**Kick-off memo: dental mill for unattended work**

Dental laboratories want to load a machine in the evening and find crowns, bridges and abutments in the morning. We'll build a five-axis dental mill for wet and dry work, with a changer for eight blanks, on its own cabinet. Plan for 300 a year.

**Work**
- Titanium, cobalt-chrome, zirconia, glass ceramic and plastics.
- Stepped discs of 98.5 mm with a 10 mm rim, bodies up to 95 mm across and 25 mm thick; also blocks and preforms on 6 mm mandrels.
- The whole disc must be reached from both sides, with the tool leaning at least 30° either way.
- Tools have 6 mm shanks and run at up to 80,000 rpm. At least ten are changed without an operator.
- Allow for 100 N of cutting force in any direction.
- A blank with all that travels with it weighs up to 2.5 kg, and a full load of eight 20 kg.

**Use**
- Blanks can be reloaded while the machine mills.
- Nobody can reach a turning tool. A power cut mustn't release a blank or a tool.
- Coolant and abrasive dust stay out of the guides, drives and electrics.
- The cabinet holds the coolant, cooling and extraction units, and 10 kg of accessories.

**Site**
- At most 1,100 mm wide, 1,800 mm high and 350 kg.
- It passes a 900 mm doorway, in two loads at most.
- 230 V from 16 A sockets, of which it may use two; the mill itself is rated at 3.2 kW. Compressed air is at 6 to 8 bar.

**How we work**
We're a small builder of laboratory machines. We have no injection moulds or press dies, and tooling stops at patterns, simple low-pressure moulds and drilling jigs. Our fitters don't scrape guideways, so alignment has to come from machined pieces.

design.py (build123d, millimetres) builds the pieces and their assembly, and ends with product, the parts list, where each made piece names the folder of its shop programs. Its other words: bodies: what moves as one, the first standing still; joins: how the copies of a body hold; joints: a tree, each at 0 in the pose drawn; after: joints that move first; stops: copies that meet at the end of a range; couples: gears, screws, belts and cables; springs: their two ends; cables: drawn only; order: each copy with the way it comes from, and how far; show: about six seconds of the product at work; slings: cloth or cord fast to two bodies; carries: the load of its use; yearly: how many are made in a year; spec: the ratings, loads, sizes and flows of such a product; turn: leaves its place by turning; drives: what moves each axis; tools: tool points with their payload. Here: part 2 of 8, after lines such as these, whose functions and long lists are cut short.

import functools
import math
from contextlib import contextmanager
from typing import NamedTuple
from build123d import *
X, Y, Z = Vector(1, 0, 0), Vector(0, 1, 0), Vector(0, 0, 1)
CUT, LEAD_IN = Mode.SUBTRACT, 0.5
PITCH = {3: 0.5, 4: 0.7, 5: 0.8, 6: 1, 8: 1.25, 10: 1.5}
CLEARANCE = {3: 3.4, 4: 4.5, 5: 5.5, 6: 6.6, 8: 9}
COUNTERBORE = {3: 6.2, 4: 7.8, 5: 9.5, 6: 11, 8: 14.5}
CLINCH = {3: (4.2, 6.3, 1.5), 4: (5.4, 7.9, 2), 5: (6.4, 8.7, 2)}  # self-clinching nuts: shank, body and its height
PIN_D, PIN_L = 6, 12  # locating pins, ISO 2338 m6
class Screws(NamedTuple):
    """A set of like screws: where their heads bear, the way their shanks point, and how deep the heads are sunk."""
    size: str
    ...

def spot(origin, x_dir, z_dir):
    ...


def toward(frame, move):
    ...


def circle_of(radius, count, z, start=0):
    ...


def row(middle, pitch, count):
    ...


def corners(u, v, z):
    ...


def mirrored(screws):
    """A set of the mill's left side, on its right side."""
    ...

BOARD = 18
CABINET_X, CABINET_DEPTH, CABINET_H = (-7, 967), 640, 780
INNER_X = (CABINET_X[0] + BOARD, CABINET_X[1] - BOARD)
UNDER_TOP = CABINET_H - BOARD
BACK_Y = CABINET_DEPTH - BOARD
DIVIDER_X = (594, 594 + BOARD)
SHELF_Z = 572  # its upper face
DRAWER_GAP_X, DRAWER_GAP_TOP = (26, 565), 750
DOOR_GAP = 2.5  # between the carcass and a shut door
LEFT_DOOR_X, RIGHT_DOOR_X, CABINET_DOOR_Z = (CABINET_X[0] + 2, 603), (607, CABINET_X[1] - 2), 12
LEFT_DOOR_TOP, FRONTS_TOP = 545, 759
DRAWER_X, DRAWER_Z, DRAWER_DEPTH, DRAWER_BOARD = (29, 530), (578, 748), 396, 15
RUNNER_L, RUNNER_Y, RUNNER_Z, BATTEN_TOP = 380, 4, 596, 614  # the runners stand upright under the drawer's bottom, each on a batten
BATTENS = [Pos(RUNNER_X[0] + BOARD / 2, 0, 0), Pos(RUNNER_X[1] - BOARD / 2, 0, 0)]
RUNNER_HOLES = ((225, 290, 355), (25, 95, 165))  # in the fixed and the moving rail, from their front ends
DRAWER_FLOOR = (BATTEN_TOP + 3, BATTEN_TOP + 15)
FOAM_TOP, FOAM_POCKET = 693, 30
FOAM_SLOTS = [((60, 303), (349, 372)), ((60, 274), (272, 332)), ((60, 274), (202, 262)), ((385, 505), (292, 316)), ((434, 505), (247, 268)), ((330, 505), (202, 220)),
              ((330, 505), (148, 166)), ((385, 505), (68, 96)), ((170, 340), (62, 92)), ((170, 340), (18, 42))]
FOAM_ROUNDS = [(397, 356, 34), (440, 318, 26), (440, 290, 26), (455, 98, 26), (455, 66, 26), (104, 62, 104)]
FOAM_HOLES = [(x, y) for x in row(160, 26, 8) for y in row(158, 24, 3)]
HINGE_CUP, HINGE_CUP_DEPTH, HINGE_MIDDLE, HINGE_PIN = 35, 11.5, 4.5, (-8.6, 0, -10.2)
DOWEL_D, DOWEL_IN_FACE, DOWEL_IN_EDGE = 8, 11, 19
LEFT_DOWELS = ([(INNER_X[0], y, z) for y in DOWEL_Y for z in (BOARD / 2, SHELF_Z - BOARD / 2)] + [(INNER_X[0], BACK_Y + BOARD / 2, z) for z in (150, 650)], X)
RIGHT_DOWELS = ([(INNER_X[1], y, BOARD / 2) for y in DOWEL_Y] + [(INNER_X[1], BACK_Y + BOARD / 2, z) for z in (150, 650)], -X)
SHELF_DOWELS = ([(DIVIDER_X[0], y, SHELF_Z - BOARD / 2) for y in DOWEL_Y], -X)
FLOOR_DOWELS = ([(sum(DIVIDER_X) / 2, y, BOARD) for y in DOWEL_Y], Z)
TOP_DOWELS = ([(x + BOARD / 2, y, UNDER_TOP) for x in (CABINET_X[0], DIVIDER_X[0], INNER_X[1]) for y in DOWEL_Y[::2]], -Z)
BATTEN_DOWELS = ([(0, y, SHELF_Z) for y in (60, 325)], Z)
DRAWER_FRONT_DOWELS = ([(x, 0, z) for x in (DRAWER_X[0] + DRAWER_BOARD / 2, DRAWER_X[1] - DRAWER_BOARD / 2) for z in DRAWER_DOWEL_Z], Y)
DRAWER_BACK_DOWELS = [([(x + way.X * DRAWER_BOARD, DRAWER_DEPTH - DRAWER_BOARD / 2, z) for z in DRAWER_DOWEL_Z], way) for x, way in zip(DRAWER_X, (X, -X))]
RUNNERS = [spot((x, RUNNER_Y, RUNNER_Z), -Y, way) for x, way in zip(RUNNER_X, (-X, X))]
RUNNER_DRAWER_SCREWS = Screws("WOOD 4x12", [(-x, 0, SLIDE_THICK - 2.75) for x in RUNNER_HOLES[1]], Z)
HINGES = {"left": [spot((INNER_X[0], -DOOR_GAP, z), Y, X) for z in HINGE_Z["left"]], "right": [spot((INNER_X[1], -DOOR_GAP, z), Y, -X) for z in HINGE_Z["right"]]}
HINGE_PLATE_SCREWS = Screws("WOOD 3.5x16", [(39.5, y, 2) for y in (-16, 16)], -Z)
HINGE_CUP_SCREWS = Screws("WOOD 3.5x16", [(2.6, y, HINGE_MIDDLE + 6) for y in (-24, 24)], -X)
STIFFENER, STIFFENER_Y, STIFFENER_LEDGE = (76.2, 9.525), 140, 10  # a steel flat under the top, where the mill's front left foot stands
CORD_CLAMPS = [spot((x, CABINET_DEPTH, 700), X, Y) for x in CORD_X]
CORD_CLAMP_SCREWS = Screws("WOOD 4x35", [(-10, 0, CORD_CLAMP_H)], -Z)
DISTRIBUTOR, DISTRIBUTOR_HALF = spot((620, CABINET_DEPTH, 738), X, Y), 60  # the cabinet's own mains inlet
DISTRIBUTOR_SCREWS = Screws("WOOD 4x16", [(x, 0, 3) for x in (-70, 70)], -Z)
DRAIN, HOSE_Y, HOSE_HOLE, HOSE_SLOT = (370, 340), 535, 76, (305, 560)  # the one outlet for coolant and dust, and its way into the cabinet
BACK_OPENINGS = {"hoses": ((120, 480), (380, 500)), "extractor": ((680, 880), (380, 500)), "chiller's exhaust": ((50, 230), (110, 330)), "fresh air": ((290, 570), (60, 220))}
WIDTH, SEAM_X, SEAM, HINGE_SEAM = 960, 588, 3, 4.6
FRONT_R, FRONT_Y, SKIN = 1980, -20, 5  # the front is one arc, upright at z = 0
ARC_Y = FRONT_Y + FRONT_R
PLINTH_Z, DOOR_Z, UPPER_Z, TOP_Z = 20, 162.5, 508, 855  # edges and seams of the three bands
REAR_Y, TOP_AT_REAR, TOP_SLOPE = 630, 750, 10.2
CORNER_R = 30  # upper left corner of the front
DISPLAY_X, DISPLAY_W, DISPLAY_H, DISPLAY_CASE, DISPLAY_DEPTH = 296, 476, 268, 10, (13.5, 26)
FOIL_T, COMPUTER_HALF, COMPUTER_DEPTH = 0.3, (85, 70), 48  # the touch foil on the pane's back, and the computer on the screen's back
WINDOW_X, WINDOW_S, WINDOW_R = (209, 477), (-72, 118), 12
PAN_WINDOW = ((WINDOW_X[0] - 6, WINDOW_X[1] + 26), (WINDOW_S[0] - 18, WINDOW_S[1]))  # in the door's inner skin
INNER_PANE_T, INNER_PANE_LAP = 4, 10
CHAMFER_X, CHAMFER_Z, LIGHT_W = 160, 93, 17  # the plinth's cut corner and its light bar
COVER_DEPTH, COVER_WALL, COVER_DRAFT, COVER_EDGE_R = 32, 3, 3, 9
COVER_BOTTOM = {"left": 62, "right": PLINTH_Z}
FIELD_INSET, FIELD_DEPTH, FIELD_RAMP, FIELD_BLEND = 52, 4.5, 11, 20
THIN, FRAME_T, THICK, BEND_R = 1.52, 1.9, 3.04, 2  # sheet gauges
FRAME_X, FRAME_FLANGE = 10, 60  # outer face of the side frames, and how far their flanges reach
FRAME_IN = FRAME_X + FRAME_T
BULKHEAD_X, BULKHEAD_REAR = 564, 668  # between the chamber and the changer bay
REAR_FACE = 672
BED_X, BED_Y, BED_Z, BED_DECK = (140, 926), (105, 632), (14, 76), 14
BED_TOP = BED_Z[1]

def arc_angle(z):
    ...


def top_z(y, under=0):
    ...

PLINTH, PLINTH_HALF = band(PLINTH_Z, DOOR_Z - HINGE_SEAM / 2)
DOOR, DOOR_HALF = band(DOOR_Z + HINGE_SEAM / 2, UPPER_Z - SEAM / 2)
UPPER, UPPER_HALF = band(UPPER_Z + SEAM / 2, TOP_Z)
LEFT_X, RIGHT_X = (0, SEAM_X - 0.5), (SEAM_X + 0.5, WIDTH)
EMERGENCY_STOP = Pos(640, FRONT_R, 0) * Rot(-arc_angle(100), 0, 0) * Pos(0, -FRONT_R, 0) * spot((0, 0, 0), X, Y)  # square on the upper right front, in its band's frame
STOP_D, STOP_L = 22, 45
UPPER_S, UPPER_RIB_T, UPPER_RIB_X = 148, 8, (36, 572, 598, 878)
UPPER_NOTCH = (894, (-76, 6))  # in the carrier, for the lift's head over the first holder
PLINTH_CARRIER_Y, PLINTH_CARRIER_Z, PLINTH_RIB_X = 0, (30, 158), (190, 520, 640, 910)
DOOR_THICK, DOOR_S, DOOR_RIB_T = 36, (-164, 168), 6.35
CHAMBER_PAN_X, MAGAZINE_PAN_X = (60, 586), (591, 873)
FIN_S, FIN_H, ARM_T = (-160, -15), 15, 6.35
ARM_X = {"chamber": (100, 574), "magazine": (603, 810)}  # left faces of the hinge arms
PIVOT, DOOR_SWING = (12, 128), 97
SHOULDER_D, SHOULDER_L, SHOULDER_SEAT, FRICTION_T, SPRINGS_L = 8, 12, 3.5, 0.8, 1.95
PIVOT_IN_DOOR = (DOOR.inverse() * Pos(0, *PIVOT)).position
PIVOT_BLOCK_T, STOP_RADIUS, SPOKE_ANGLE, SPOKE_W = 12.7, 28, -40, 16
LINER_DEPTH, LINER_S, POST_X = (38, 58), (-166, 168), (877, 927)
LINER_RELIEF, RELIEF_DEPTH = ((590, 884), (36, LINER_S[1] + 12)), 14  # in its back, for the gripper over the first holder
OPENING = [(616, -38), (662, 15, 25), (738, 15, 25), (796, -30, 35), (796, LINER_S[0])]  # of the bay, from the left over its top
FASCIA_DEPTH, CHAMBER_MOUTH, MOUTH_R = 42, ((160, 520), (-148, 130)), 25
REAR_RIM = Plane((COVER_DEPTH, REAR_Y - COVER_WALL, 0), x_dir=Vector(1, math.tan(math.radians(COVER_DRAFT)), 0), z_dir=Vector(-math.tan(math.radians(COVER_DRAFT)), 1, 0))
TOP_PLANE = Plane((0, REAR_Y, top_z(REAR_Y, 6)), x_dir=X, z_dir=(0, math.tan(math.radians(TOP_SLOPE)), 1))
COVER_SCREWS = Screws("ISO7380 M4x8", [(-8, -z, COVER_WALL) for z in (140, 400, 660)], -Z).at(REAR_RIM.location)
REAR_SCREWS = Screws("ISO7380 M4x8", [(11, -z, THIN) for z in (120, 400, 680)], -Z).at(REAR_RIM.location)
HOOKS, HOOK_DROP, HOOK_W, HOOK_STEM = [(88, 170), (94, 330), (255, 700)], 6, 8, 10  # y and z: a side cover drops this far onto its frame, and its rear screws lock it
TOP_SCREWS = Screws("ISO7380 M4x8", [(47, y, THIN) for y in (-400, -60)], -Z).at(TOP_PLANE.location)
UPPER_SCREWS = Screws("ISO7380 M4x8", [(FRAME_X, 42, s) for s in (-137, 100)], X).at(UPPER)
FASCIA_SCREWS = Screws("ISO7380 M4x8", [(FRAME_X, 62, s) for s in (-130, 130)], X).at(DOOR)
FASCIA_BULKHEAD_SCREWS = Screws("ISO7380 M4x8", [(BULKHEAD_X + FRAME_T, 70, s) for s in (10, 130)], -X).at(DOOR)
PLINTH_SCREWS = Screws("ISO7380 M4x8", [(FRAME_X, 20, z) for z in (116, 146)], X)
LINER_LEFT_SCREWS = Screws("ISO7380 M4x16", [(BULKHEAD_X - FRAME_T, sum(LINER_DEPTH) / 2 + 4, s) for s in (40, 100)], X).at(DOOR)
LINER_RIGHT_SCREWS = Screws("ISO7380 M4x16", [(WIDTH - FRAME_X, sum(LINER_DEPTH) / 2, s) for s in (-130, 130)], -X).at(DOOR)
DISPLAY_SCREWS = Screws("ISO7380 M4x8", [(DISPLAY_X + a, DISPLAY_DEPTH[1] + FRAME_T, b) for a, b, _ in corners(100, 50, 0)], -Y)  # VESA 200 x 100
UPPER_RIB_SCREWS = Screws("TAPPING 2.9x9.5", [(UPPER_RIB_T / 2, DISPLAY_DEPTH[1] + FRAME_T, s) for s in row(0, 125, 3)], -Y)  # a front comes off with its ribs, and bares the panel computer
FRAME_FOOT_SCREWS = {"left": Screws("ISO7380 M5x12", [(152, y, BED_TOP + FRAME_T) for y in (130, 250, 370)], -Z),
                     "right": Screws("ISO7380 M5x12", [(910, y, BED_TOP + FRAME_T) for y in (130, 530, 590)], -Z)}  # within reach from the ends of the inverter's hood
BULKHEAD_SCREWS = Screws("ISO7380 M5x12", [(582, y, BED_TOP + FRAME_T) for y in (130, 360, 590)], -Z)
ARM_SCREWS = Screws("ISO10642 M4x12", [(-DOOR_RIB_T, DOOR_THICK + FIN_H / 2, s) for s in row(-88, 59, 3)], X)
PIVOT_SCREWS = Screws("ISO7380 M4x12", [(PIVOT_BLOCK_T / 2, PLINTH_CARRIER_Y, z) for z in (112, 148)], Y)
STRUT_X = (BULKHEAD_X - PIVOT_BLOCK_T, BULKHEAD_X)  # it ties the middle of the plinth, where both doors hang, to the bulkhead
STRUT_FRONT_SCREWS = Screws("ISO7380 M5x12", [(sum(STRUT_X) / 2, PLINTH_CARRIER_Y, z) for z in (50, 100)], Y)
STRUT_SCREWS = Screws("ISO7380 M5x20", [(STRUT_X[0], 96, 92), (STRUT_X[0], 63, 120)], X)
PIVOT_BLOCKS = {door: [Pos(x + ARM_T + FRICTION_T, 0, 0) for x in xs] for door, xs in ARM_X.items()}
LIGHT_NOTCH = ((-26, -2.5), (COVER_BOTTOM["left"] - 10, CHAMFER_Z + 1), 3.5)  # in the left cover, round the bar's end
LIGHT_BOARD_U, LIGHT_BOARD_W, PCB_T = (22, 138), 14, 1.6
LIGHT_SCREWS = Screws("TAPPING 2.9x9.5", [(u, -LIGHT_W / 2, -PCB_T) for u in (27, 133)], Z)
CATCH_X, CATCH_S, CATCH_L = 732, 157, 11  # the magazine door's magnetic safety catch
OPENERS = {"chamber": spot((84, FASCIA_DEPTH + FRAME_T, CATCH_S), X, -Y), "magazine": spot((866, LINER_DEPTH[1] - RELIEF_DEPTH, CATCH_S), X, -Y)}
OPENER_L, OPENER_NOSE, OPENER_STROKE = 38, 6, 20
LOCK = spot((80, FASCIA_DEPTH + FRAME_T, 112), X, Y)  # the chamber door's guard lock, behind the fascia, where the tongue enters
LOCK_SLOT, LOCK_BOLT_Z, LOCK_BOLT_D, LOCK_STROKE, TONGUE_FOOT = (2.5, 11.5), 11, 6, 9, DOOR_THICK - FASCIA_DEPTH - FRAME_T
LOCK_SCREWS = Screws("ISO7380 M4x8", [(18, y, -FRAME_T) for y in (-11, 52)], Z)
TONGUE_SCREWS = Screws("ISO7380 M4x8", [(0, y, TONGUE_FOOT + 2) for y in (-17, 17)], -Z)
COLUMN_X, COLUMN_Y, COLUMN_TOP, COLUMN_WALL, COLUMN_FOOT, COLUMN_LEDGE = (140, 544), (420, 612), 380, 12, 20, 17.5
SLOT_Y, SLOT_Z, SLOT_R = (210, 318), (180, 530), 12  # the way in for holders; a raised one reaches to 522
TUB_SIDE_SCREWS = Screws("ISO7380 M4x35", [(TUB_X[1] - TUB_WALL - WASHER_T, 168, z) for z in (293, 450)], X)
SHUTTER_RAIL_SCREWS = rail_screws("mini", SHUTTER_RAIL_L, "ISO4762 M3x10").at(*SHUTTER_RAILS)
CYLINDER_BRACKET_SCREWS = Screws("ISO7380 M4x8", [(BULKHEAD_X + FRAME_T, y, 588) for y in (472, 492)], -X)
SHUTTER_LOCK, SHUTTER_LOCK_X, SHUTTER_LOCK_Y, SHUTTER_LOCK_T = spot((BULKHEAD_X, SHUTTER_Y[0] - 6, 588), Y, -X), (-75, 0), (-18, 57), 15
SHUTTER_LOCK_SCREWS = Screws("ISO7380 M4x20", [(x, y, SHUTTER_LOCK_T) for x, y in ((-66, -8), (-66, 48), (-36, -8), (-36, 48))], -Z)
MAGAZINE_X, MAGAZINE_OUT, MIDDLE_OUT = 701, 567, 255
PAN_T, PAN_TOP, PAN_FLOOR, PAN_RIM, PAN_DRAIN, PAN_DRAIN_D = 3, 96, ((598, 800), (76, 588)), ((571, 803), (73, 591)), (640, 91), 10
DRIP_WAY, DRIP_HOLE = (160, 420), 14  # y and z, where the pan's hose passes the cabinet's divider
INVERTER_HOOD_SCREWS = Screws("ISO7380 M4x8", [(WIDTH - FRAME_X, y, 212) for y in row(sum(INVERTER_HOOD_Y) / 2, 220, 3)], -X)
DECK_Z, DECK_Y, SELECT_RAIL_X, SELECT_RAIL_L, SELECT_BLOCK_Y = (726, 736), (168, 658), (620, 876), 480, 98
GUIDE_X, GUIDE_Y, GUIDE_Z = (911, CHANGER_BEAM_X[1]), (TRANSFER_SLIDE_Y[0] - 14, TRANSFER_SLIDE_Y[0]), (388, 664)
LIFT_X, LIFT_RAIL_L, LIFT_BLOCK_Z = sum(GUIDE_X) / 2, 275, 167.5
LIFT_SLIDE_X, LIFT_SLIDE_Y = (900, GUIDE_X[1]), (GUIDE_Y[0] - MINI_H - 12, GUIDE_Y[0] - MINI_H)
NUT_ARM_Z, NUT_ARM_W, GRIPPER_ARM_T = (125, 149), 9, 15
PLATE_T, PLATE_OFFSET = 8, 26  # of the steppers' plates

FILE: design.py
STEPPER_SCREWS = Screws("ISO4762 M3x8", corners(15.5, 15.5, 4.5), -Z, 3.5)  # NEMA 17
MOTOR_PLATE_SCREWS = Screws("ISO4762 M4x16", [(PLATE_OFFSET, y, 0) for y in (-7, 7)], Z)
LEAD_NUT_SCREWS = Screws("ISO4762 M3x10", circle_of(8, 4, 3.5, 45), -Z)
GUIDE_SCREWS = Screws("ISO4762 M5x16", [(x, GUIDE_Y[0] + 7, z) for x in row(LIFT_X, 19, 2) for z in (605, 654)], Y, 7)
NUT_ARM_SCREWS = Screws("ISO4762 M4x16", [(LIFT_SLIDE_X[0] + NUT_ARM_W / 2 + 1, LIFT_SLIDE_Y[0] + 4.5, z) for z in row(sum(NUT_ARM_Z) / 2, 14, 2)], Y, 4.5)
DECK_RIGHT_SCREWS = Screws("ISO7380 M4x12", [(WIDTH - FRAME_X, y, sum(DECK_Z) / 2) for y in (215, 390, 565)], -X)
DECK_LEFT_SCREWS = Screws("ISO7380 M4x12", [(BULKHEAD_X, y, sum(DECK_Z) / 2) for y in (634, 650)], X)
GRIPPER_X, GRIPPER_HALF, JAW_Y, JAW_STROKE, JAW_GRIP = (MAGAZINE_X + 112, MAGAZINE_X + 168), (25, 15), (12, 18), 6, 5.5
NECK_D, NECK_X, FINGER_PLAY, FINGER_TIP = 13, (2, 10), 0.03, 10.3  # a holder's grip stud, from its side; open fingers clear its head
FINGER_HALF, FINGER_PAD, FINGER_HEEL = 18, 9, 13
GRIPPER_ANTENNA = spot((GRIPPER_X[0] + 2, 0, -GRIPPER_HALF[1] - 6), Y, -X)
GRIPPER_ARM_SCREWS = Screws("ISO4762 M5x20", [(x, sum(LIFT_SLIDE_Y) / 2, -GRIPPER_HALF[1] - GRIPPER_ARM_T + 5.5) for x in row(sum(LIFT_SLIDE_X) / 2, 31, 2)], Z, 5.5)
GRIPPER_SCREWS = Screws("ISO4762 M4x16", [(GRIPPER_X[0] + x, 0, -GRIPPER_HALF[1] - 10) for x in (13, 37)], Z, GRIPPER_ARM_T - 10)
FINGER_SCREWS = Screws("ISO4762 M3x10", [(-6, JAW_Y[1] + 6, z) for z in (-4, 4)], -Y)
JAWS = [Pos(GRIPPER_X[0], 0, 0) * Rot(turn, 0, 0) for turn in (0, 180)]

# ---------------------------------------------------------------- electrics and services
ELECTRICS_X, ELECTRICS_Y, ELECTRICS_Z, ELECTRICS_T = 117, (108, 612), (84, 376), 4.76
ELECTRICS = (ELECTRICS_X, ELECTRICS_X + ELECTRICS_T)
PLATE_WAY, BULKHEAD_WAY = ((484, 516), (219, 235)), ((632, 662), (112, 268))  # y and z of the holes for cables and hoses
STANDOFFS = [(y, z) for y in (120, 600) for z in (128, 364)]
STANDOFF_FRAME_SCREWS = Screws("ISO7380 M4x8", [(FRAME_X, y, z) for y, z in STANDOFFS], X)
STANDOFF_PLATE_SCREWS = Screws("ISO7380 M4x10", [(ELECTRICS[1], y, z) for y, z in STANDOFFS], -X)
UNIT_H, UNIT_DEPTH, UNIT_SOCKETS = 110, 58, (-34, 0, 34)
UNITS = {"Servo drive": (30, row(216, 34, 5), 300), "Stepper drive": (24, row(348, 28, 3), 300), "Safety relay": (23, [408], 300), "Motion controller": (56, [456], 300),
         "Supply 48 V": (150, [220], 156), "Supply 24 V": (50, [335], 156), "Mains filter": (56, [545], 156), "Fuse block": (36, [528], 300)}  # width, places, height
UNIT_SCREWS = Screws("ISO7380 M4x6", [(0, v * (UNIT_H / 2 + 6), 2) for v in (-1, 1)], -Z)
VALVE_BOARD, VALVE_BOARD_SIZE, BOARD_SPACER = spot((ELECTRICS_X - 8, 440, 156), -Y, -X), (110, 70), 8
BOARD_SOCKETS = {"supply": (42, 14), "control": (0, 24), "fan": (-42, 12), "valves": (-42, -12), "lamp": (42, -4), "light bar": (42, -18)}
VALVE_BOARD_SCREWS = Screws("ISO7380 M3x16", corners(50, 30, PCB_T), -Z)
FAN_AT, INLET_AT, NETWORK_AT, REGULATOR_AT = (110, 300), (110, 170), (110, 115), (800, 260)  # x and z on the rear cover
FAN_SCREWS = Screws("ISO7380 M4x10", [(FAN_AT[0] + a, REAR_FACE, FAN_AT[1] + b) for a, b, _ in corners(35.75, 35.75, 0)], -Y)
REGULATOR_SCREWS = Screws("ISO7380 M4x8", [(REGULATOR_AT[0] + x, REAR_FACE - THIN, REGULATOR_AT[1]) for x in (-28, 28)], Y)
VALVES = Pos(850, 538, BED_TOP)
VALVE_SCREWS = Screws("ISO7380 M5x12", [(0, y, 3) for y in (-69, 69)], -Z)
VALVE_Y = dict(zip(("dump", "collet", "chuck", "purge", "sealing air", "blast", "shutter", "gripper", "chamber door", "magazine door"), row(0, -12, 10)))
VALVE_HALF = 61
INVERTER, INVERTER_SIZE, INVERTER_SOCKETS = Pos(850, 335, BED_TOP), (90, 220, 140), dict(mains=74, motor=96, control=118)
INVERTER_SCREWS = Screws("ISO7380 M5x12", [(0, y, 3) for y in (-116, 116)], -Z)
INLET_HOLE = (35, 57)
EARTH_BAR, EARTH_TERMINALS, EARTH_BAR_HALF, EARTH_BAR_H = spot((ELECTRICS_X, 562, 300), -Y, -X), row(0, 16, 6), 6, 12  # one terminal to each wire, and one to spare
EARTH = {"frame": spot((FRAME_IN, 590, 400), -Z, X), "bed": spot((700, 606, BED_TOP), Y, Z),
         "rear cover": spot((INLET_AT[0], REAR_FACE - THIN, 235), -X, -Y), "top cover": TOP_PLANE.location * spot((85, -30, 0), Y, -Z)}
LUG_T, LUG_L = 1.5, 16
EARTH_SCREW = Screws("ISO7380 M4x6", [(0, 0, LUG_T)], -Z)


def unit_places(name):
    return [spot((ELECTRICS_X, y, UNITS[name][2]), -Y, -X) for y in UNITS[name][1]]


# ================================================================ features
def outline(*points):
    """A flat face through (u, v) or (u, v, corner radius)."""
    with BuildSketch() as sketch:
        Polygon(*[p[:2] for p in points], align=None)
        for u, v, radius in (p for p in points if len(p) == 3 and p[2]):
            fillet(sketch.vertices().sort_by_distance((u, v, 0))[0], radius)
    return sketch.sketch


def panel(u, v, radius=0):
    return outline((u[0], v[0], radius), (u[1], v[0], radius), (u[1], v[1], radius), (u[0], v[1], radius))


def both(half):
    return -half, half


def symmetric(half):
    return outline(*half, *[(-p[0], *p[1:]) for p in reversed(half)])


def slab(axis, face, span, mode=Mode.ADD):
    """Extrudes a face along an axis: its u and v are (y, z), (x, z) or (x, y)."""
    plane = Plane.YZ if axis == X else Plane.XZ if axis == Y else Plane.XY
    extrude(Pos(axis * span[0]) * (plane * face), span[1] - span[0], dir=axis, mode=mode)


def block(x, y, z, mode=Mode.ADD):
    slab(Z, panel(x, y), z, mode)


def rods(d, starts, way, length, mode=Mode.ADD):
    with Locations(*[Plane(start, z_dir=way).location for start in starts]):
        Cylinder(d / 2, length, align=(Align.CENTER, Align.CENTER, Align.MIN), mode=mode)


def holes(d, starts, way, depth):
    rods(d, starts, way, depth, CUT)


def bore(d, start, way, depth):
    """A seat with its lead-in."""
    holes(d, [start], way, depth)
    with Locations(Plane(start, z_dir=way).location):
        Cone(d / 2 + LEAD_IN, d / 2, LEAD_IN, align=(Align.CENTER, Align.CENTER, Align.MIN), mode=CUT)


def turned(*profile, mode=Mode.ADD):
    """Revolves (radius, z) about the z axis."""
    revolve(Plane.XZ * outline(*profile), Axis.Z, mode=mode)


def tube(outer, inner, z, mode=Mode.ADD):
    turned((inner / 2, z[0]), (outer / 2, z[0]), (outer / 2, z[1]), (inner / 2, z[1]), mode=mode)


def clear(*sets):
    """Clearance holes, with their counterbores or countersinks."""
    for s in sets:
        holes(CLEARANCE.get(s.d, s.d + 0.3), s.seats, s.way, s.length)
        if s.sink:
            holes(COUNTERBORE[s.d], s.seats, -s.way, s.sink)
        if s.size.startswith("ISO10642"):
            with Locations(*[Plane(seat, z_dir=s.way).location for seat in s.seats]):
                Cone(1.12 * s.d, 0.5 * s.d, 0.62 * s.d, align=(Align.CENTER, Align.CENTER, Align.MIN), mode=CUT)


def tap(*sets, through=0):
    """Tapped holes: blind, with the tap drill's run-out, or right through a wall that ends within that far past the screws' tips."""
    for s in sets:
        pitch = PITCH[s.d]
        holes(s.d, s.seats, s.way, s.length + (through or 2 * pitch))
        holes(round(s.d - pitch + 0.01, 1), s.seats, s.way, s.length + (through or 2 * pitch) + 2 * pitch)


def clinch_holes(*sets):
    for s in sets:
        holes(CLINCH[s.d][0], s.seats, s.way, s.length + 1)


def reamed(d, starts, way, depth):
    """Blind, with the drill's run-out."""
    holes(d, starts, way, depth)
    holes(round(d - 0.2, 1), starts, way, depth + 2)


def pin_seats(*sets):
    for s in sets:
        reamed(PIN_D - 0.01, s.seats, -s.way, PIN_L - s.proud)


def pin_holes(*sets):
    for s in sets:
        reamed(PIN_D + 0.02, s.seats, s.way, s.proud + 1)


def strip(section, plane, u, v, radius):
    """Runs a profile round an opening in that plane: the section's x points away from the opening, its y along the plane's normal."""
    rim = (plane * panel(u, v, radius)).faces()[0].outer_wire()
    start = Plane(plane.from_local_coords((u[1], sum(v) / 2)), x_dir=plane.x_dir, z_dir=-plane.y_dir)
    sweep(start * section, rim)


def earth_hole(name):
    """For a clinch stud."""
    holes(4, [EARTH[name].position], EARTH[name].position - (EARTH[name] * Pos(Z)).position, 2)


def pilot(*sets, share=0.7):
    """Pilot holes for screws that cut their own thread."""
    for s in sets:
        holes(round(share * s.d + 0.05, 1), s.seats, s.way, s.length + 0.5)


def dowel_holes(*sets):
    for points, way in sets:
        holes(DOWEL_D + 0.1, [Vector(p) - way * (DOWEL_IN_FACE + 0.5) for p in points], way, DOWEL_IN_FACE + DOWEL_IN_EDGE + 2)


def sheet(plane, face, t):
    extrude(plane * face, t, dir=plane.z_dir)


def flange(plane, a, b, t, reach, angle=90, face=None, radius=BEND_R):
    """Bends a flange up (or down) from the edge a-b of a sheet that lies on the plane, to the edge's left.
    Reach is its straight length, or a face gives its outline. Returns the flange's own plane."""
    start, end = plane.from_local_coords(a), plane.from_local_coords(b)
    along, up = (end - start).normalized(), plane.z_dir
    axis = Axis(start + up * (t + radius if angle > 0 else -radius), along if angle > 0 else -along)
    revolve(Face(Wire.make_polygon([start, end, end + up * t, start + up * t])), axis, abs(angle))
    leg = Plane(axis.position + (start - axis.position).rotate(Axis((0, 0, 0), axis.direction), abs(angle)), x_dir=along, z_dir=up.rotate(Axis((0, 0, 0), axis.direction), abs(angle)))
    sheet(leg, face or panel((0, (end - start).length), (0, reach)), t)
    return leg


def bow(outer, inner, half):
    """The section of a bowed skin in its band's frame, between two depths under the front."""
    with BuildSketch() as sketch:
        with Locations((FRONT_R, 0)):
            Circle(FRONT_R - outer)
            Circle(FRONT_R - inner, mode=CUT)
        rise = (FRONT_R + 50) * math.tan(math.radians(half))
        Polygon((FRONT_R, 0), (-50, rise), (-50, -rise), align=None, mode=Mode.INTERSECT)
    return sketch.sketch


def behind_front(face, depth, centre=(FRONT_R, 0)):
    """What lies of a face more than that depth behind the front's arc."""
    with BuildSketch() as sketch:
        add(face)
        with Locations(centre):
            Circle(FRONT_R - depth, mode=Mode.INTERSECT)
    return sketch.sketch


# ================================================================ cabinet
def make_cabinet_top():
    with BuildPart() as top:
        block(CABINET_X, (0, CABINET_DEPTH), (UNDER_TOP, CABINET_H))
        slab(Z, panel((DRAIN[0] - 30, DRAIN[0] + 30), HOSE_SLOT, 25), (UNDER_TOP, CABINET_H), CUT)
        holes(DRIP_HOLE, [(*PAN_DRAIN, CABINET_H)], -Z, BOARD)  # the drip pan's hose
        dowel_holes(TOP_DOWELS)
    return top.part


def make_top_stiffener():
    width, thick = STIFFENER
    with BuildPart() as flat:
        block((INNER_X[0] - STIFFENER_LEDGE + 1, DIVIDER_X[0] + STIFFENER_LEDGE - 1), (STIFFENER_Y - width / 2, STIFFENER_Y + width / 2), (UNDER_TOP - thick, UNDER_TOP))
    return flat.part


def stiffener_notch():
    width, thick = STIFFENER
    slab(X, panel((STIFFENER_Y - width / 2 - 6, STIFFENER_Y + width / 2 + 6), (UNDER_TOP - thick, CABINET_H), 5), (INNER_X[0] - STIFFENER_LEDGE, DIVIDER_X[0] + STIFFENER_LEDGE), CUT)


def cabinet_side(side, x, dowels):
    with BuildPart() as board:
        block(x, (0, CABINET_DEPTH), (0, UNDER_TOP))
        dowel_holes(dowels, TOP_DOWELS)
        pilot(HINGE_PLATE_SCREWS.at(*HINGES[side]))
    return board.part


def make_cabinet_left_side():
    with BuildPart() as board:
        add(cabinet_side("left", (CABINET_X[0], INNER_X[0]), LEFT_DOWELS))
        stiffener_notch()
    return board.part


def make_cabinet_right_side():
    return cabinet_side("right", (INNER_X[1], CABINET_X[1]), RIGHT_DOWELS)


def make_cabinet_floor():
    with BuildPart() as floor:
        block(INNER_X, (0, CABINET_DEPTH), (0, BOARD))
        dowel_holes(LEFT_DOWELS, RIGHT_DOWELS, FLOOR_DOWELS)
    return floor.part


def make_cabinet_divider():
    with BuildPart() as divider:
        block(DIVIDER_X, (0, BACK_Y), (BOARD, UNDER_TOP))
        holes(HOSE_HOLE, [(DIVIDER_X[0], HOSE_Y, 250)], X, BOARD)  # suction hose
        holes(DRIP_HOLE, [(DIVIDER_X[0], *DRIP_WAY)], X, BOARD)  # the drip pan's hose
        stiffener_notch()
        dowel_holes(FLOOR_DOWELS, SHELF_DOWELS, TOP_DOWELS)
    return divider.part


def make_cabinet_back():
    with BuildPart() as back:
        block(INNER_X, (BACK_Y, CABINET_DEPTH), (BOARD, UNDER_TOP))
        for x, z in BACK_OPENINGS.values():
            slab(Y, panel(x, z, 30), (BACK_Y, CABINET_DEPTH), CUT)
        dowel_holes(LEFT_DOWELS, RIGHT_DOWELS)
        pilot(CORD_CLAMP_SCREWS.at(*CORD_CLAMPS), DISTRIBUTOR_SCREWS.at(DISTRIBUTOR))
    return back.part


def make_cabinet_shelf():
    with BuildPart() as shelf:
        block((INNER_X[0], DIVIDER_X[0]), (0, BACK_Y), (SHELF_Z - BOARD, SHELF_Z))
        holes(HOSE_HOLE, [(DRAIN[0], HOSE_Y, SHELF_Z)], -Z, BOARD)
        dowel_holes(LEFT_DOWELS, SHELF_DOWELS, ([(batten * Pos(point)).position for batten in BATTENS for point in BATTEN_DOWELS[0]], Z))
    return shelf.part


def make_runner_batten():
    with BuildPart() as batten:
        block(both(BOARD / 2), (RUNNER_Y, RUNNER_Y + RUNNER_L), (SHELF_Z, BATTEN_TOP))
        holes(2.8, [(-BOARD / 2, RUNNER_Y + y, RUNNER_Z) for y in RUNNER_HOLES[0]], X, BOARD)  # right through, for either side
        dowel_holes(BATTEN_DOWELS)
    return batten.part


def make_drawer_surround():
    with BuildPart() as surround:
        block((INNER_X[0], DIVIDER_X[0]), (0, BOARD), (SHELF_Z, UNDER_TOP))
        slab(Y, panel(DRAWER_GAP_X, (SHELF_Z - 20, DRAWER_GAP_TOP), 4), (0, BOARD), CUT)
    return surround.part


def cabinet_door(side, x, top):
    with BuildPart() as door:
        block(x, (-DOOR_GAP - BOARD, -DOOR_GAP), (CABINET_DOOR_Z, top))
        holes(HINGE_CUP + 0.6, [(hinge * Pos(0, 0, HINGE_MIDDLE)).position for hinge in HINGES[side]], -Y, HINGE_CUP_DEPTH + 0.5)
        pilot(HINGE_CUP_SCREWS.at(*HINGES[side]))
    return door.part


def make_cabinet_left_door():
    return cabinet_door("left", LEFT_DOOR_X, LEFT_DOOR_TOP)


def make_cabinet_right_door():
    return cabinet_door("right", RIGHT_DOOR_X, FRONTS_TOP)


def make_drawer_front():
    with BuildPart() as front:
        block(LEFT_DOOR_X, (-BOARD, 0), (LEFT_DOOR_TOP + SEAM, FRONTS_TOP))
        dowel_holes(DRAWER_FRONT_DOWELS)
    return front.part


def drawer_side(x, way, dowels, runner):
    with BuildPart() as side:
        block(sorted((x, x + way * DRAWER_BOARD)), (0, DRAWER_DEPTH), DRAWER_Z)
        block(sorted((x + way * 9, x + way * 20)), (0, DRAWER_DEPTH), (DRAWER_FLOOR[0], DRAWER_FLOOR[1] + 0.2), CUT)  # groove for the bottom
        dowel_holes(DRAWER_FRONT_DOWELS, dowels)
        pilot(RUNNER_DRAWER_SCREWS.at(runner))
    return side.part


def make_drawer_left_side():
    return drawer_side(DRAWER_X[0], 1, DRAWER_BACK_DOWELS[0], RUNNERS[0])


def make_drawer_right_side():
    return drawer_side(DRAWER_X[1], -1, DRAWER_BACK_DOWELS[1], RUNNERS[1])


def make_drawer_back():
    with BuildPart() as back:
        block((DRAWER_X[0] + DRAWER_BOARD, DRAWER_X[1] - DRAWER_BOARD), (DRAWER_DEPTH - DRAWER_BOARD, DRAWER_DEPTH), (DRAWER_FLOOR[1], DRAWER_Z[1]))
        dowel_holes(*DRAWER_BACK_DOWELS)
    return back.part


def make_drawer_bottom():
    with BuildPart() as bottom:
        block((DRAWER_X[0] + 9.2, DRAWER_X[1] - 9.2), (0, DRAWER_DEPTH), DRAWER_FLOOR)
    return bottom.part


def make_foam_insert():
    with BuildPart() as foam:
        block((DRAWER_X[0] + DRAWER_BOARD + 0.5, DRAWER_X[1] - DRAWER_BOARD - 0.5), (0.5, DRAWER_DEPTH - DRAWER_BOARD - 0.5), (DRAWER_FLOOR[1], FOAM_TOP))
        for x, y in FOAM_SLOTS:
            slab(Z, panel(x, (y[0], y[1]), 5), (FOAM_TOP - FOAM_POCKET, FOAM_TOP), CUT)
        for x, y, d in FOAM_ROUNDS:
            holes(d, [(x, y, FOAM_TOP)], -Z, FOAM_POCKET)
        holes(10.5, [(x, y, FOAM_TOP) for x, y in FOAM_HOLES], -Z, 20)
    return foam.part


# ================================================================ front skins, each in its band's frame
def make_display_front():
    with BuildPart() as skin:
        slab(X, bow(0, SKIN, UPPER_HALF), LEFT_X)
        fillet(skin.edges().filter_by(GeomType.LINE).group_by(Axis.X)[0].sort_by(Axis.Z)[-1], CORNER_R)
        slab(Y, panel((DISPLAY_X - DISPLAY_W / 2, DISPLAY_X + DISPLAY_W / 2), both(DISPLAY_H / 2)), (-1, 20), CUT)
    return skin.part


def make_display_pane():
    with BuildPart() as pane:
        slab(X, bow(0, SKIN, UPPER_HALF), LEFT_X)
        slab(Y, panel((DISPLAY_X - DISPLAY_W / 2 + 0.1, DISPLAY_X + DISPLAY_W / 2 - 0.1), both(DISPLAY_H / 2 - 0.1)), (-1, 20), Mode.INTERSECT)
    return pane.part


def make_upper_right_front():
    with BuildPart() as skin:
        slab(X, bow(0, SKIN, UPPER_HALF), RIGHT_X)
        holes(STOP_D + 0.4, [(EMERGENCY_STOP * Pos(0, 0, -1)).position], toward(EMERGENCY_STOP, Z), SKIN + 3)
    return skin.part


def make_chamber_door_skin():
    with BuildPart() as skin:
        slab(X, bow(0, SKIN, DOOR_HALF), LEFT_X)
        slab(Y, panel(WINDOW_X, WINDOW_S, WINDOW_R), (-1, 20), CUT)
    return skin.part


def make_window_pane():
    with BuildPart() as pane:
        slab(X, bow(0, SKIN, DOOR_HALF), LEFT_X)
        slab(Y, panel((WINDOW_X[0] + 0.1, WINDOW_X[1] - 0.1), (WINDOW_S[0] + 0.1, WINDOW_S[1] - 0.1), WINDOW_R - 0.1), (-1, 20), Mode.INTERSECT)
    return pane.part


def make_inner_pane():
    """Shuts the door's inner skin, inside the seal. It is bedded in sealant on the chamber's side and laps the opening, so that a blow presses it home."""
    (left, right), (low, high), lap = *PAN_WINDOW, INNER_PANE_LAP
    with BuildPart() as pane:
        slab(Y, panel((left - lap, right + lap), (low - lap, high + lap), WINDOW_R + lap), (DOOR_THICK, DOOR_THICK + INNER_PANE_T))
    return pane.part


def make_magazine_door_skin():
    with BuildPart() as skin:
        slab(X, bow(0, SKIN, DOOR_HALF), RIGHT_X)
    return skin.part


def make_left_plinth():
    with BuildPart() as skin:
        slab(X, bow(0, SKIN, PLINTH_HALF), LEFT_X)
        middle, slope = PLINTH.position.Z, (CHAMFER_Z - PLINTH_Z) / CHAMFER_X
        slab(Y, outline((-10, CHAMFER_Z + 10 * slope - middle), (CHAMFER_X + 20, PLINTH_Z - 20 * slope - middle), (-10, -100)), (-1, 20), CUT)
    return skin.part


def make_right_plinth():
    with BuildPart() as skin:
        slab(X, bow(0, SKIN, PLINTH_HALF), RIGHT_X)
    return skin.part


def make_light_bar():
    with BuildPart() as bar:
        slab(Z, outline((0.5, 0), (0.5 + LIGHT_W * 0.46, -LIGHT_W, 3), (150, -LIGHT_W, 3), (172, 0)), (0, 13))
        slab(Z, panel((33, 127), (-LIGHT_W + 3, -3), 3), (0, 4), CUT)  # room for the LEDs
        pilot(LIGHT_SCREWS, share=0.85)
    return bar.part


def make_light_board():
    with BuildPart() as board:
        block(both((LIGHT_BOARD_U[1] - LIGHT_BOARD_U[0]) / 2), both(LIGHT_BOARD_W / 2), (0, PCB_T))
        holes(3.2, [(seat[0] - sum(LIGHT_BOARD_U) / 2, 0, 0) for seat in LIGHT_SCREWS.seats], Z, PCB_T)
    return board.part


# ---------------------------------------------------------------- what carries the skins
def make_upper_rib():
    with BuildPart() as rib:
        slab(X, behind_front(panel((0, DISPLAY_DEPTH[1]), both(UPPER_S - 3)), SKIN), (0, UPPER_RIB_T))
        pilot(UPPER_RIB_SCREWS, share=0.8)
    return rib.part

def make_upper_carrier():
    edge = FRAME_IN + FRAME_T + BEND_R
    with BuildPart() as carrier:
        web = Plane((0, DISPLAY_DEPTH[1], 0), x_dir=-X, z_dir=Y)
        right, (notch, (low, high)) = edge - WIDTH, UPPER_NOTCH
        sheet(web, outline((right, -UPPER_S), (-edge, -UPPER_S), (-edge, UPPER_S), (right, UPPER_S), (right, high), (-notch, high, 5), (-notch, low, 5), (right, low)), FRAME_T)
        flange(web, (-edge, UPPER_S - 30), (-edge, -UPPER_S), FRAME_T, 26)
        for start, end in ((-UPPER_S, low), (high, UPPER_S - 30)):
            flange(web, (right, start), (right, end), FRAME_T, 26)
        slab(Y, panel((DISPLAY_X - 220, DISPLAY_X - 140), (-135, -85), 8), (0, 40), CUT)  # the display's sockets
        slab(Y, Pos(DISPLAY_X, 0) * panel(both(COMPUTER_HALF[0] + 3), both(COMPUTER_HALF[1] + 3), 5), (0, 40), CUT)  # its computer
        holes(STOP_D + 8, [EMERGENCY_STOP.position], toward(EMERGENCY_STOP, Z), 40)
        clear(DISPLAY_SCREWS, UPPER_RIB_SCREWS.at(*[Pos(x, 0, 0) for x in UPPER_RIB_X]))
        clinch_holes(UPPER_SCREWS.at(UPPER.inverse()), mirrored(UPPER_SCREWS).at(UPPER.inverse()))
    return carrier.part


def make_plinth_rib():
    with BuildPart() as rib:
        slab(X, behind_front(panel((FRONT_Y, PLINTH_CARRIER_Y), PLINTH_CARRIER_Z), SKIN, (ARC_Y, 0)), (0, UPPER_RIB_T))
    return rib.part


def make_plinth_carrier():
    edge, (low, high) = FRAME_IN + THICK + 3, PLINTH_CARRIER_Z
    with BuildPart() as carrier:
        web = Plane((0, PLINTH_CARRIER_Y, 0), x_dir=-X, z_dir=Y)
        sheet(web, outline((-edge, high), (-edge, 102), (-CHAMFER_X - 15, low), (edge - WIDTH, low), (edge - WIDTH, high)), THICK)
        flange(web, (-edge, high), (-edge, 104), THICK, 26, radius=3)
        flange(web, (edge - WIDTH, 104), (edge - WIDTH, high), THICK, 26, radius=3)
        clear(PIVOT_SCREWS.at(*PIVOT_BLOCKS["chamber"], *PIVOT_BLOCKS["magazine"]), STRUT_FRONT_SCREWS)
        clinch_holes(PLINTH_SCREWS, mirrored(PLINTH_SCREWS))
    return carrier.part


def make_plinth_strut():
    back = PLINTH_CARRIER_Y + THICK
    with BuildPart() as strut:
        slab(X, outline((back, 38), (22, 38, 10), (106, 82, 8), (106, 102, 8), (70, 132, 10), (52, 132, 10), (30, 112, 10), (back, 112)), STRUT_X)
        clear(STRUT_SCREWS)
        tap(STRUT_FRONT_SCREWS)
    return strut.part


def door_stop():
    """Where the stop pin stands on a pivot block, so that the arm's spoke meets it with the door right down."""
    tilt = arc_angle(DOOR.position.Z)
    angle = math.radians(SPOKE_ANGLE - tilt + DOOR_SWING) + math.asin((SPOKE_W / 2 + 3) / STOP_RADIUS)
    return PIVOT[0] + STOP_RADIUS * math.cos(angle), PIVOT[1] + STOP_RADIUS * math.sin(angle)


def make_pivot_block():
    back = PLINTH_CARRIER_Y + THICK
    with BuildPart() as pivot:
        slab(X, outline((back, 104), (22, 104, 6), (22, 135, 8), (30, 148, 6), (29, 161.5, 5), (back + 6, 161.5, 3), (back, 156)), (0, PIVOT_BLOCK_T))
        holes(6, [(0, *PIVOT)], X, PIVOT_BLOCK_T)  # M6, for the shoulder screw
        holes(SHOULDER_D + 0.02, [(0, *PIVOT)], X, SHOULDER_SEAT)
        holes(5.98, [(0, *door_stop())], X, PIVOT_BLOCK_T)
        tap(PIVOT_SCREWS)
    return pivot.part


# ---------------------------------------------------------------- the two fold-down doors
def make_door_rib():
    with BuildPart() as rib:
        back = DOOR_THICK - THIN
        slab(X, behind_front(outline((0, DOOR_S[0] + 2), (back, DOOR_S[0] + 2), (back, FIN_S[0] + 4), (DOOR_THICK + FIN_H, FIN_S[0] + 4, 2), (DOOR_THICK + FIN_H, FIN_S[1], 3),
                                     (back, FIN_S[1]), (back, DOOR_S[1] - 5), (0, DOOR_S[1] - 5)), SKIN), (-DOOR_RIB_T, 0))
        clear(ARM_SCREWS)
    return rib.part


def make_hinge_arm():
    d, s = PIVOT_IN_DOOR.Y, PIVOT_IN_DOOR.Z
    spoke = lambda along, across: (d + along * math.cos(math.radians(SPOKE_ANGLE)) - across * math.sin(math.radians(SPOKE_ANGLE)), s + along * math.sin(math.radians(SPOKE_ANGLE)) + across * math.cos(math.radians(SPOKE_ANGLE)))
    half, low, high = SPOKE_W / 2, DOOR_THICK + 0.5, DOOR_THICK + FIN_H
    with BuildPart() as arm:
        slab(X, outline((low, FIN_S[0] + 2), (low, FIN_S[1]), (high, FIN_S[1], 3), (high, -105, 15), (112, -158, 30), (124, -208, 40), (*spoke(84, -half), 10), (*spoke(-half, -half), half - 0.1),
                        (*spoke(-half, half), half - 0.1), (*spoke(50, half), 5), (88, -188, 40), (66, -160, 40)), (0, ARM_T))
        holes(SHOULDER_D + 0.03, [(0, d, s)], X, ARM_T)
        tap(ARM_SCREWS, through=1)
    return arm.part


def door_pan(x, arms):
    """The inner skin of a door: its side flanges follow the bow, and the ribs' fins stand through it."""
    bend, (low, high) = THIN + BEND_R, DOOR_S
    with BuildPart() as pan:
        web = Plane((0, DOOR_THICK, 0), x_dir=X, z_dir=-Y)
        sheet(web, panel((x[0] + bend, x[1] - bend), (low + bend, high - bend)), THIN)
        flange(web, (x[0] + bend, low + bend + 1), (x[0] + bend, high - bend - 1), THIN, DOOR_THICK)
        flange(web, (x[1] - bend, high - bend - 1), (x[1] - bend, low + bend + 1), THIN, DOOR_THICK)
        flange(web, (x[0] + bend + 1, high - bend), (x[1] - bend - 1, high - bend), THIN, 19.5)
        slab(X, behind_front(panel((-10, 50), both(200)), SKIN + 0.4), (0, WIDTH), Mode.INTERSECT)
        for arm in arms:
            block((arm - DOOR_RIB_T - 0.2, arm + 0.2), (DOOR_THICK - THIN, DOOR_THICK), (low, FIN_S[1] + 0.3), CUT)
    return pan.part


def make_magazine_door_pan():
    return door_pan(MAGAZINE_PAN_X, ARM_X["magazine"])


def make_chamber_door_pan():
    with BuildPart() as pan:
        add(door_pan(CHAMBER_PAN_X, ARM_X["chamber"]))
        slab(Y, panel(*PAN_WINDOW, WINDOW_R), (DOOR_THICK - THIN, DOOR_THICK), CUT)
        clinch_holes(TONGUE_SCREWS.at(LOCK))
    return pan.part


def make_chamber_fascia():
    bend, (low, high) = FRAME_T + BEND_R, LINER_S
    with BuildPart() as fascia:
        web = Plane((0, FASCIA_DEPTH, 0), x_dir=-X, z_dir=Y)
        left, right = FRAME_IN + bend, BULKHEAD_X - bend
        sheet(web, panel((-right, -left), (low, high)), FRAME_T)
        flange(web, (-left, high - 10), (-left, low + 20), FRAME_T, 28)
        flange(web, (-right, -5), (-right, high - 10), FRAME_T, 36)
        slab(Y, panel(*CHAMBER_MOUTH, MOUTH_R), (0, 50), CUT)
        slab(Y, panel((ARM_X["chamber"][0] - 9, ARM_X["chamber"][0] + 9), (low - 10, FIN_S[1] + 4), 3), (0, 50), CUT)
        holes(8.3, [OPENERS["chamber"].position], -Y, FRAME_T)
        extrude(LOCK * panel(both(LOCK_SLOT[0] + 0.5), both(LOCK_SLOT[1] + 0.5), 1), FRAME_T, dir=-Y, mode=CUT)
        clear(LOCK_SCREWS.at(LOCK))
        clear(LINER_LEFT_SCREWS.at(DOOR.inverse()))
        clinch_holes(FASCIA_SCREWS.at(DOOR.inverse()), FASCIA_BULKHEAD_SCREWS.at(DOOR.inverse()))
    return fascia.part


def liner_relief():
    return Plane.XZ.offset(-LINER_DEPTH[1]) * panel(*LINER_RELIEF, 10)


def make_bay_liner():
    (low, high), left, right = LINER_S, BULKHEAD_X + FRAME_T, WIDTH - FRAME_IN
    slot = ARM_X["magazine"][1]
    with BuildPart() as liner:
        slab(Y, outline((left, high), (left, FIN_S[1] + 4), (OPENING[0][0] - 5, FIN_S[1] + 4, 4), (OPENING[0][0] - 5, OPENING[0][1] - 5), *OPENING[1:], (right, low), (right, high)), LINER_DEPTH)
        slab(Y, panel((slot - DOOR_RIB_T - 0.6, slot + ARM_T + 3), (low - 10, FIN_S[1] + 4), 3.5), LINER_DEPTH, CUT)
        extrude(liner_relief(), RELIEF_DEPTH, dir=-Y, mode=CUT)
        holes(12.2, [(CATCH_X, LINER_DEPTH[0], CATCH_S)], Y, 20)
        holes(16.5, [(CATCH_X, LINER_DEPTH[0], CATCH_S)], Y, FASCIA_DEPTH - LINER_DEPTH[0])
        holes(8, [OPENERS["magazine"].position], -Y, OPENER_NOSE)  # M8, for the opener's nose
        tap(LINER_LEFT_SCREWS.at(DOOR.inverse()), LINER_RIGHT_SCREWS.at(DOOR.inverse()))
    return liner.part


def make_bay_post():
    with BuildPart() as post:
        slab(X, behind_front(panel((0, LINER_DEPTH[0]), LINER_S), SKIN + 1), POST_X)
    return post.part


# ================================================================ side covers, frames, top and rear
def side_outline(bottom, inset):
    """The side of the body, set in by so much; the front runs just behind the skins."""
    rear, low = REAR_Y - inset, bottom + inset
    with BuildSketch() as sketch:
        add(behind_front(outline((-60, low), (rear, low), (rear, top_z(rear, inset)), (-60, top_z(-60, inset))), SKIN + 1 + inset, (ARC_Y, 0)))
        points = sketch.vertices().sort_by(Axis.X)
        fillet(points[2:], max(CORNER_R - inset, 14))
        fillet(sketch.vertices().sort_by_distance(points[0])[:1] + sketch.vertices().sort_by_distance(points[1])[:1], max(14 - inset, 5 if inset < FIELD_INSET else 14))
    return sketch.sketch


def cover_body(bottom, wall):
    """The outer body of a side cover, or with a wall the room inside it."""
    shift = wall * math.tan(math.atan(FIELD_DEPTH / FIELD_RAMP) / 2)
    with BuildPart() as body:
        extrude(Plane.YZ.offset(COVER_DEPTH) * side_outline(bottom, wall), COVER_DEPTH - wall, dir=-X, taper=COVER_DRAFT)
        fillet(body.faces().sort_by(Axis.X)[0].edges(), COVER_EDGE_R - wall)
        loft([Plane.YZ.offset(wall) * side_outline(bottom, FIELD_INSET - shift + 1), Plane.YZ.offset(wall + FIELD_DEPTH) * side_outline(bottom, FIELD_INSET + FIELD_RAMP - shift + 1)], ruled=True, mode=CUT)
        fillet(body.faces().filter_by(Plane.YZ).sort_by(Axis.X)[0].inner_wires()[0].edges(), FIELD_BLEND - wall)
        fillet(body.faces().filter_by(Plane.YZ).sort_by(Axis.X)[1].edges(), FIELD_BLEND + wall)
    return body.part


@functools.cache
def side_cover(side):
    with BuildPart() as cover:
        add(cover_body(COVER_BOTTOM[side], 0))
        add(cover_body(COVER_BOTTOM[side], COVER_WALL), mode=CUT)
        holes(CLEARANCE[4], [Vector(seat) - COVER_SCREWS.way for seat in COVER_SCREWS.seats], COVER_SCREWS.way, 8)
    return cover.part


def right_handed(part):
    with BuildPart() as other:
        add(mirror(part, Plane.YZ.offset(WIDTH / 2), mode=Mode.PRIVATE))
    return other.part


def make_left_cover():
    with BuildPart() as cover:
        add(side_cover("left"))
        slab(X, panel(*LIGHT_NOTCH), (0, COVER_DEPTH), CUT)
    return cover.part


def make_right_cover():
    return right_handed(side_cover("right"))


def make_cover_hook():
    """Its back is solvent welded inside a side cover; its stem passes the frame, and its tongue drops behind it."""
    back, inner, outer, tip = COVER_WALL + FIELD_DEPTH, FRAME_IN + 0.3, FRAME_IN + 4.3, 1 - HOOK_DROP
    with BuildPart() as hook:
        slab(Y, outline((back, -14), (FRAME_X, -14), (FRAME_X, 0), (inner, 0), (inner, tip + 2), (inner + 0.8, tip), (outer, tip, 1), (outer, HOOK_STEM, 2), (FRAME_X, HOOK_STEM), (FRAME_X, 26), (back, 26)), both(HOOK_W / 2))
    return hook.part


def side_frame(foot):
    """A side frame as on the left."""
    bend, draft = FRAME_T + BEND_R, math.radians(COVER_DRAFT)
    rear = REAR_Y - COVER_WALL - (COVER_DEPTH - FRAME_X - bend * (1 - math.sin(draft))) * math.tan(draft) - bend * math.cos(draft)
    low, top = BED_TOP + bend, lambda y: top_z(y, 6 + bend)
    with BuildPart() as frame:
        web = Plane.YZ.offset(FRAME_X)
        sheet(web, behind_front(outline((-60, low), (rear - 15, low), (rear, low + 15), (rear, top(rear) - 22), (rear - 25, top(rear - 25)), (190, top(190)), (-60, top(190) - 40)), 13, (ARC_Y, 0)), FRAME_T)
        flange(web, (rear, top(rear) - 26), (rear, low + 20), FRAME_T, FRAME_FLANGE - FRAME_X - bend - 6, 90 - COVER_DRAFT)
        flange(web, (205, top(205)), (rear - 30, top(rear - 30)), FRAME_T, FRAME_FLANGE - FRAME_X - bend)
        flange(web, (rear - 18, low), (BED_Y[0] + 5, low), FRAME_T, 0, face=foot(rear - 18, FRAME_X + bend))
        clinch_holes(COVER_SCREWS, REAR_SCREWS, TOP_SCREWS)
        clear(UPPER_SCREWS, PLINTH_SCREWS)
        for y, z in HOOKS:
            slab(X, panel((y - HOOK_W / 2 - 1, y + HOOK_W / 2 + 3), (z - 0.5, z + HOOK_STEM + HOOK_DROP + 2), 1), (FRAME_X, FRAME_IN), CUT)
    return frame.part


def make_left_frame():
    foot = lambda rear, x: outline((0, 0), (rear - BED_Y[0] - 5, 0), (rear - BED_Y[0] - 5, 164 - x, 5), (rear - 390, 164 - x, 5), (rear - 390, COLUMN_X[0] - 8 - x, 3), (0, COLUMN_X[0] - 8 - x, 5))
    with BuildPart() as frame:
        add(side_frame(foot))
        slab(X, panel((140, 580), (145, 348), 20), (FRAME_X, FRAME_IN), CUT)  # the way to the electrics
        clear(FRAME_FOOT_SCREWS["left"], FASCIA_SCREWS, STANDOFF_FRAME_SCREWS)
        earth_hole("frame")
    return frame.part


def make_right_frame():
    with BuildPart() as frame:
        add(right_handed(side_frame(lambda rear, x: panel((0, rear - BED_Y[0] - 5), (0, 60 - x)))))
        slab(X, panel((130, 560), (240, 660), 20), (WIDTH - FRAME_IN, WIDTH), CUT)  # the way to the changer
        clear(FRAME_FOOT_SCREWS["right"], LINER_RIGHT_SCREWS, DECK_RIGHT_SCREWS, INVERTER_HOOD_SCREWS)
    return frame.part


def make_bulkhead():
    low = BED_TOP + FRAME_T + BEND_R
    front = [(DOOR * Pos(0, FASCIA_DEPTH + 4, s)).position for s in LINER_S]
    with BuildPart() as wall:
        web = Plane.YZ.offset(BULKHEAD_X)
        sheet(web, outline((BED_Y[0] - 40, low), (BULKHEAD_REAR, low), (BULKHEAD_REAR, DECK_Z[1]), (626, DECK_Z[1]), (626, 606, 10), (116, 606, 5), (front[1].Y, front[1].Z), (front[0].Y, front[0].Z + 8)), FRAME_T)
        flange(web, (BED_Y[1] - 5, low), (BED_Y[0] + 5, low), FRAME_T, 26)
        slab(X, panel(SLOT_Y, SLOT_Z, SLOT_R), (BULKHEAD_X, BULKHEAD_X + FRAME_T), CUT)
        slab(X, cable_way(BULKHEAD_WAY), (BULKHEAD_X, BULKHEAD_X + FRAME_T), CUT)
        clear(BULKHEAD_SCREWS, FASCIA_BULKHEAD_SCREWS, LINER_LEFT_SCREWS, DECK_LEFT_SCREWS, CYLINDER_BRACKET_SCREWS)
        clinch_holes(SHUTTER_RAIL_SCREWS, TUB_SIDE_SCREWS, STRUT_SCREWS, SHUTTER_LOCK_SCREWS.at(SHUTTER_LOCK))
        holes(5.5, [(BULKHEAD_X, y, z) for y in (448, 494) for z in (475, 515)], X, FRAME_T)  # for the ties of the changer's loom
    return wall.part


def make_top_cover():
    rear = (REAR_FACE - REAR_Y) / math.cos(math.radians(TOP_SLOPE))
    with BuildPart() as top:
        edge, hat = COVER_DEPTH + 1, FRAME_FLANGE - 4
        sheet(TOP_PLANE, outline((edge, -463), (WIDTH - edge, -463), (WIDTH - edge, -2), (WIDTH - hat, -2), (WIDTH - hat, rear), (hat, rear), (hat, -2), (edge, -2)), THIN)
        flange(TOP_PLANE, (hat + 6, rear), (WIDTH - hat - 6, rear), THIN, 16, TOP_SLOPE - 90)
        clear(TOP_SCREWS, mirrored(TOP_SCREWS))
        earth_hole("top cover")
    return top.part


def make_rear_cover():
    low, high, brim = BED_TOP + 4, 734, 22
    with BuildPart() as cover:
        sheet(REAR_RIM, panel((1.5, 1.5 + brim), (-high, -low)), THIN)
        wall = flange(REAR_RIM, (1.5 + brim, -low), (1.5 + brim, -high), THIN, 0.1, 90 - COVER_DRAFT)
        depth = REAR_FACE - wall.origin.Y - THIN - BEND_R
        sheet(wall, panel((0, high - low), (0, depth)), THIN)
        back = flange(wall, (0, depth), (high - low, depth), THIN, 1, -90)
        sheet(back, panel((0, high - low), (0, WIDTH / 2 - back.origin.X)), THIN)
        mirror(about=Plane.YZ.offset(WIDTH / 2))
        clear(REAR_SCREWS, mirrored(REAR_SCREWS), FAN_SCREWS, REGULATOR_SCREWS)
        through = (REAR_FACE - 5, REAR_FACE + 1)
        for z, half in zip(row(FAN_AT[1], 9, 7), (22, 30, 34, 35, 34, 30, 22)):
            slab(Y, panel((FAN_AT[0] - half, FAN_AT[0] + half), (z - 3, z + 3), 2.5), through, CUT)
        for z in row(640, 12, 6):
            slab(Y, panel((200, 420), (z - 3, z + 3), 2.5), through, CUT)
        slab(Y, Pos(*INLET_AT) * panel(both(INLET_HOLE[0] / 2), both(INLET_HOLE[1] / 2)), through, CUT)
        earth_hole("rear cover")
        holes(22.2, [(NETWORK_AT[0], through[0], NETWORK_AT[1])], Y, 6)
        holes(12.5, [(REGULATOR_AT[0], through[0], REGULATOR_AT[1] - 40)], Y, 6)
    return cover.part
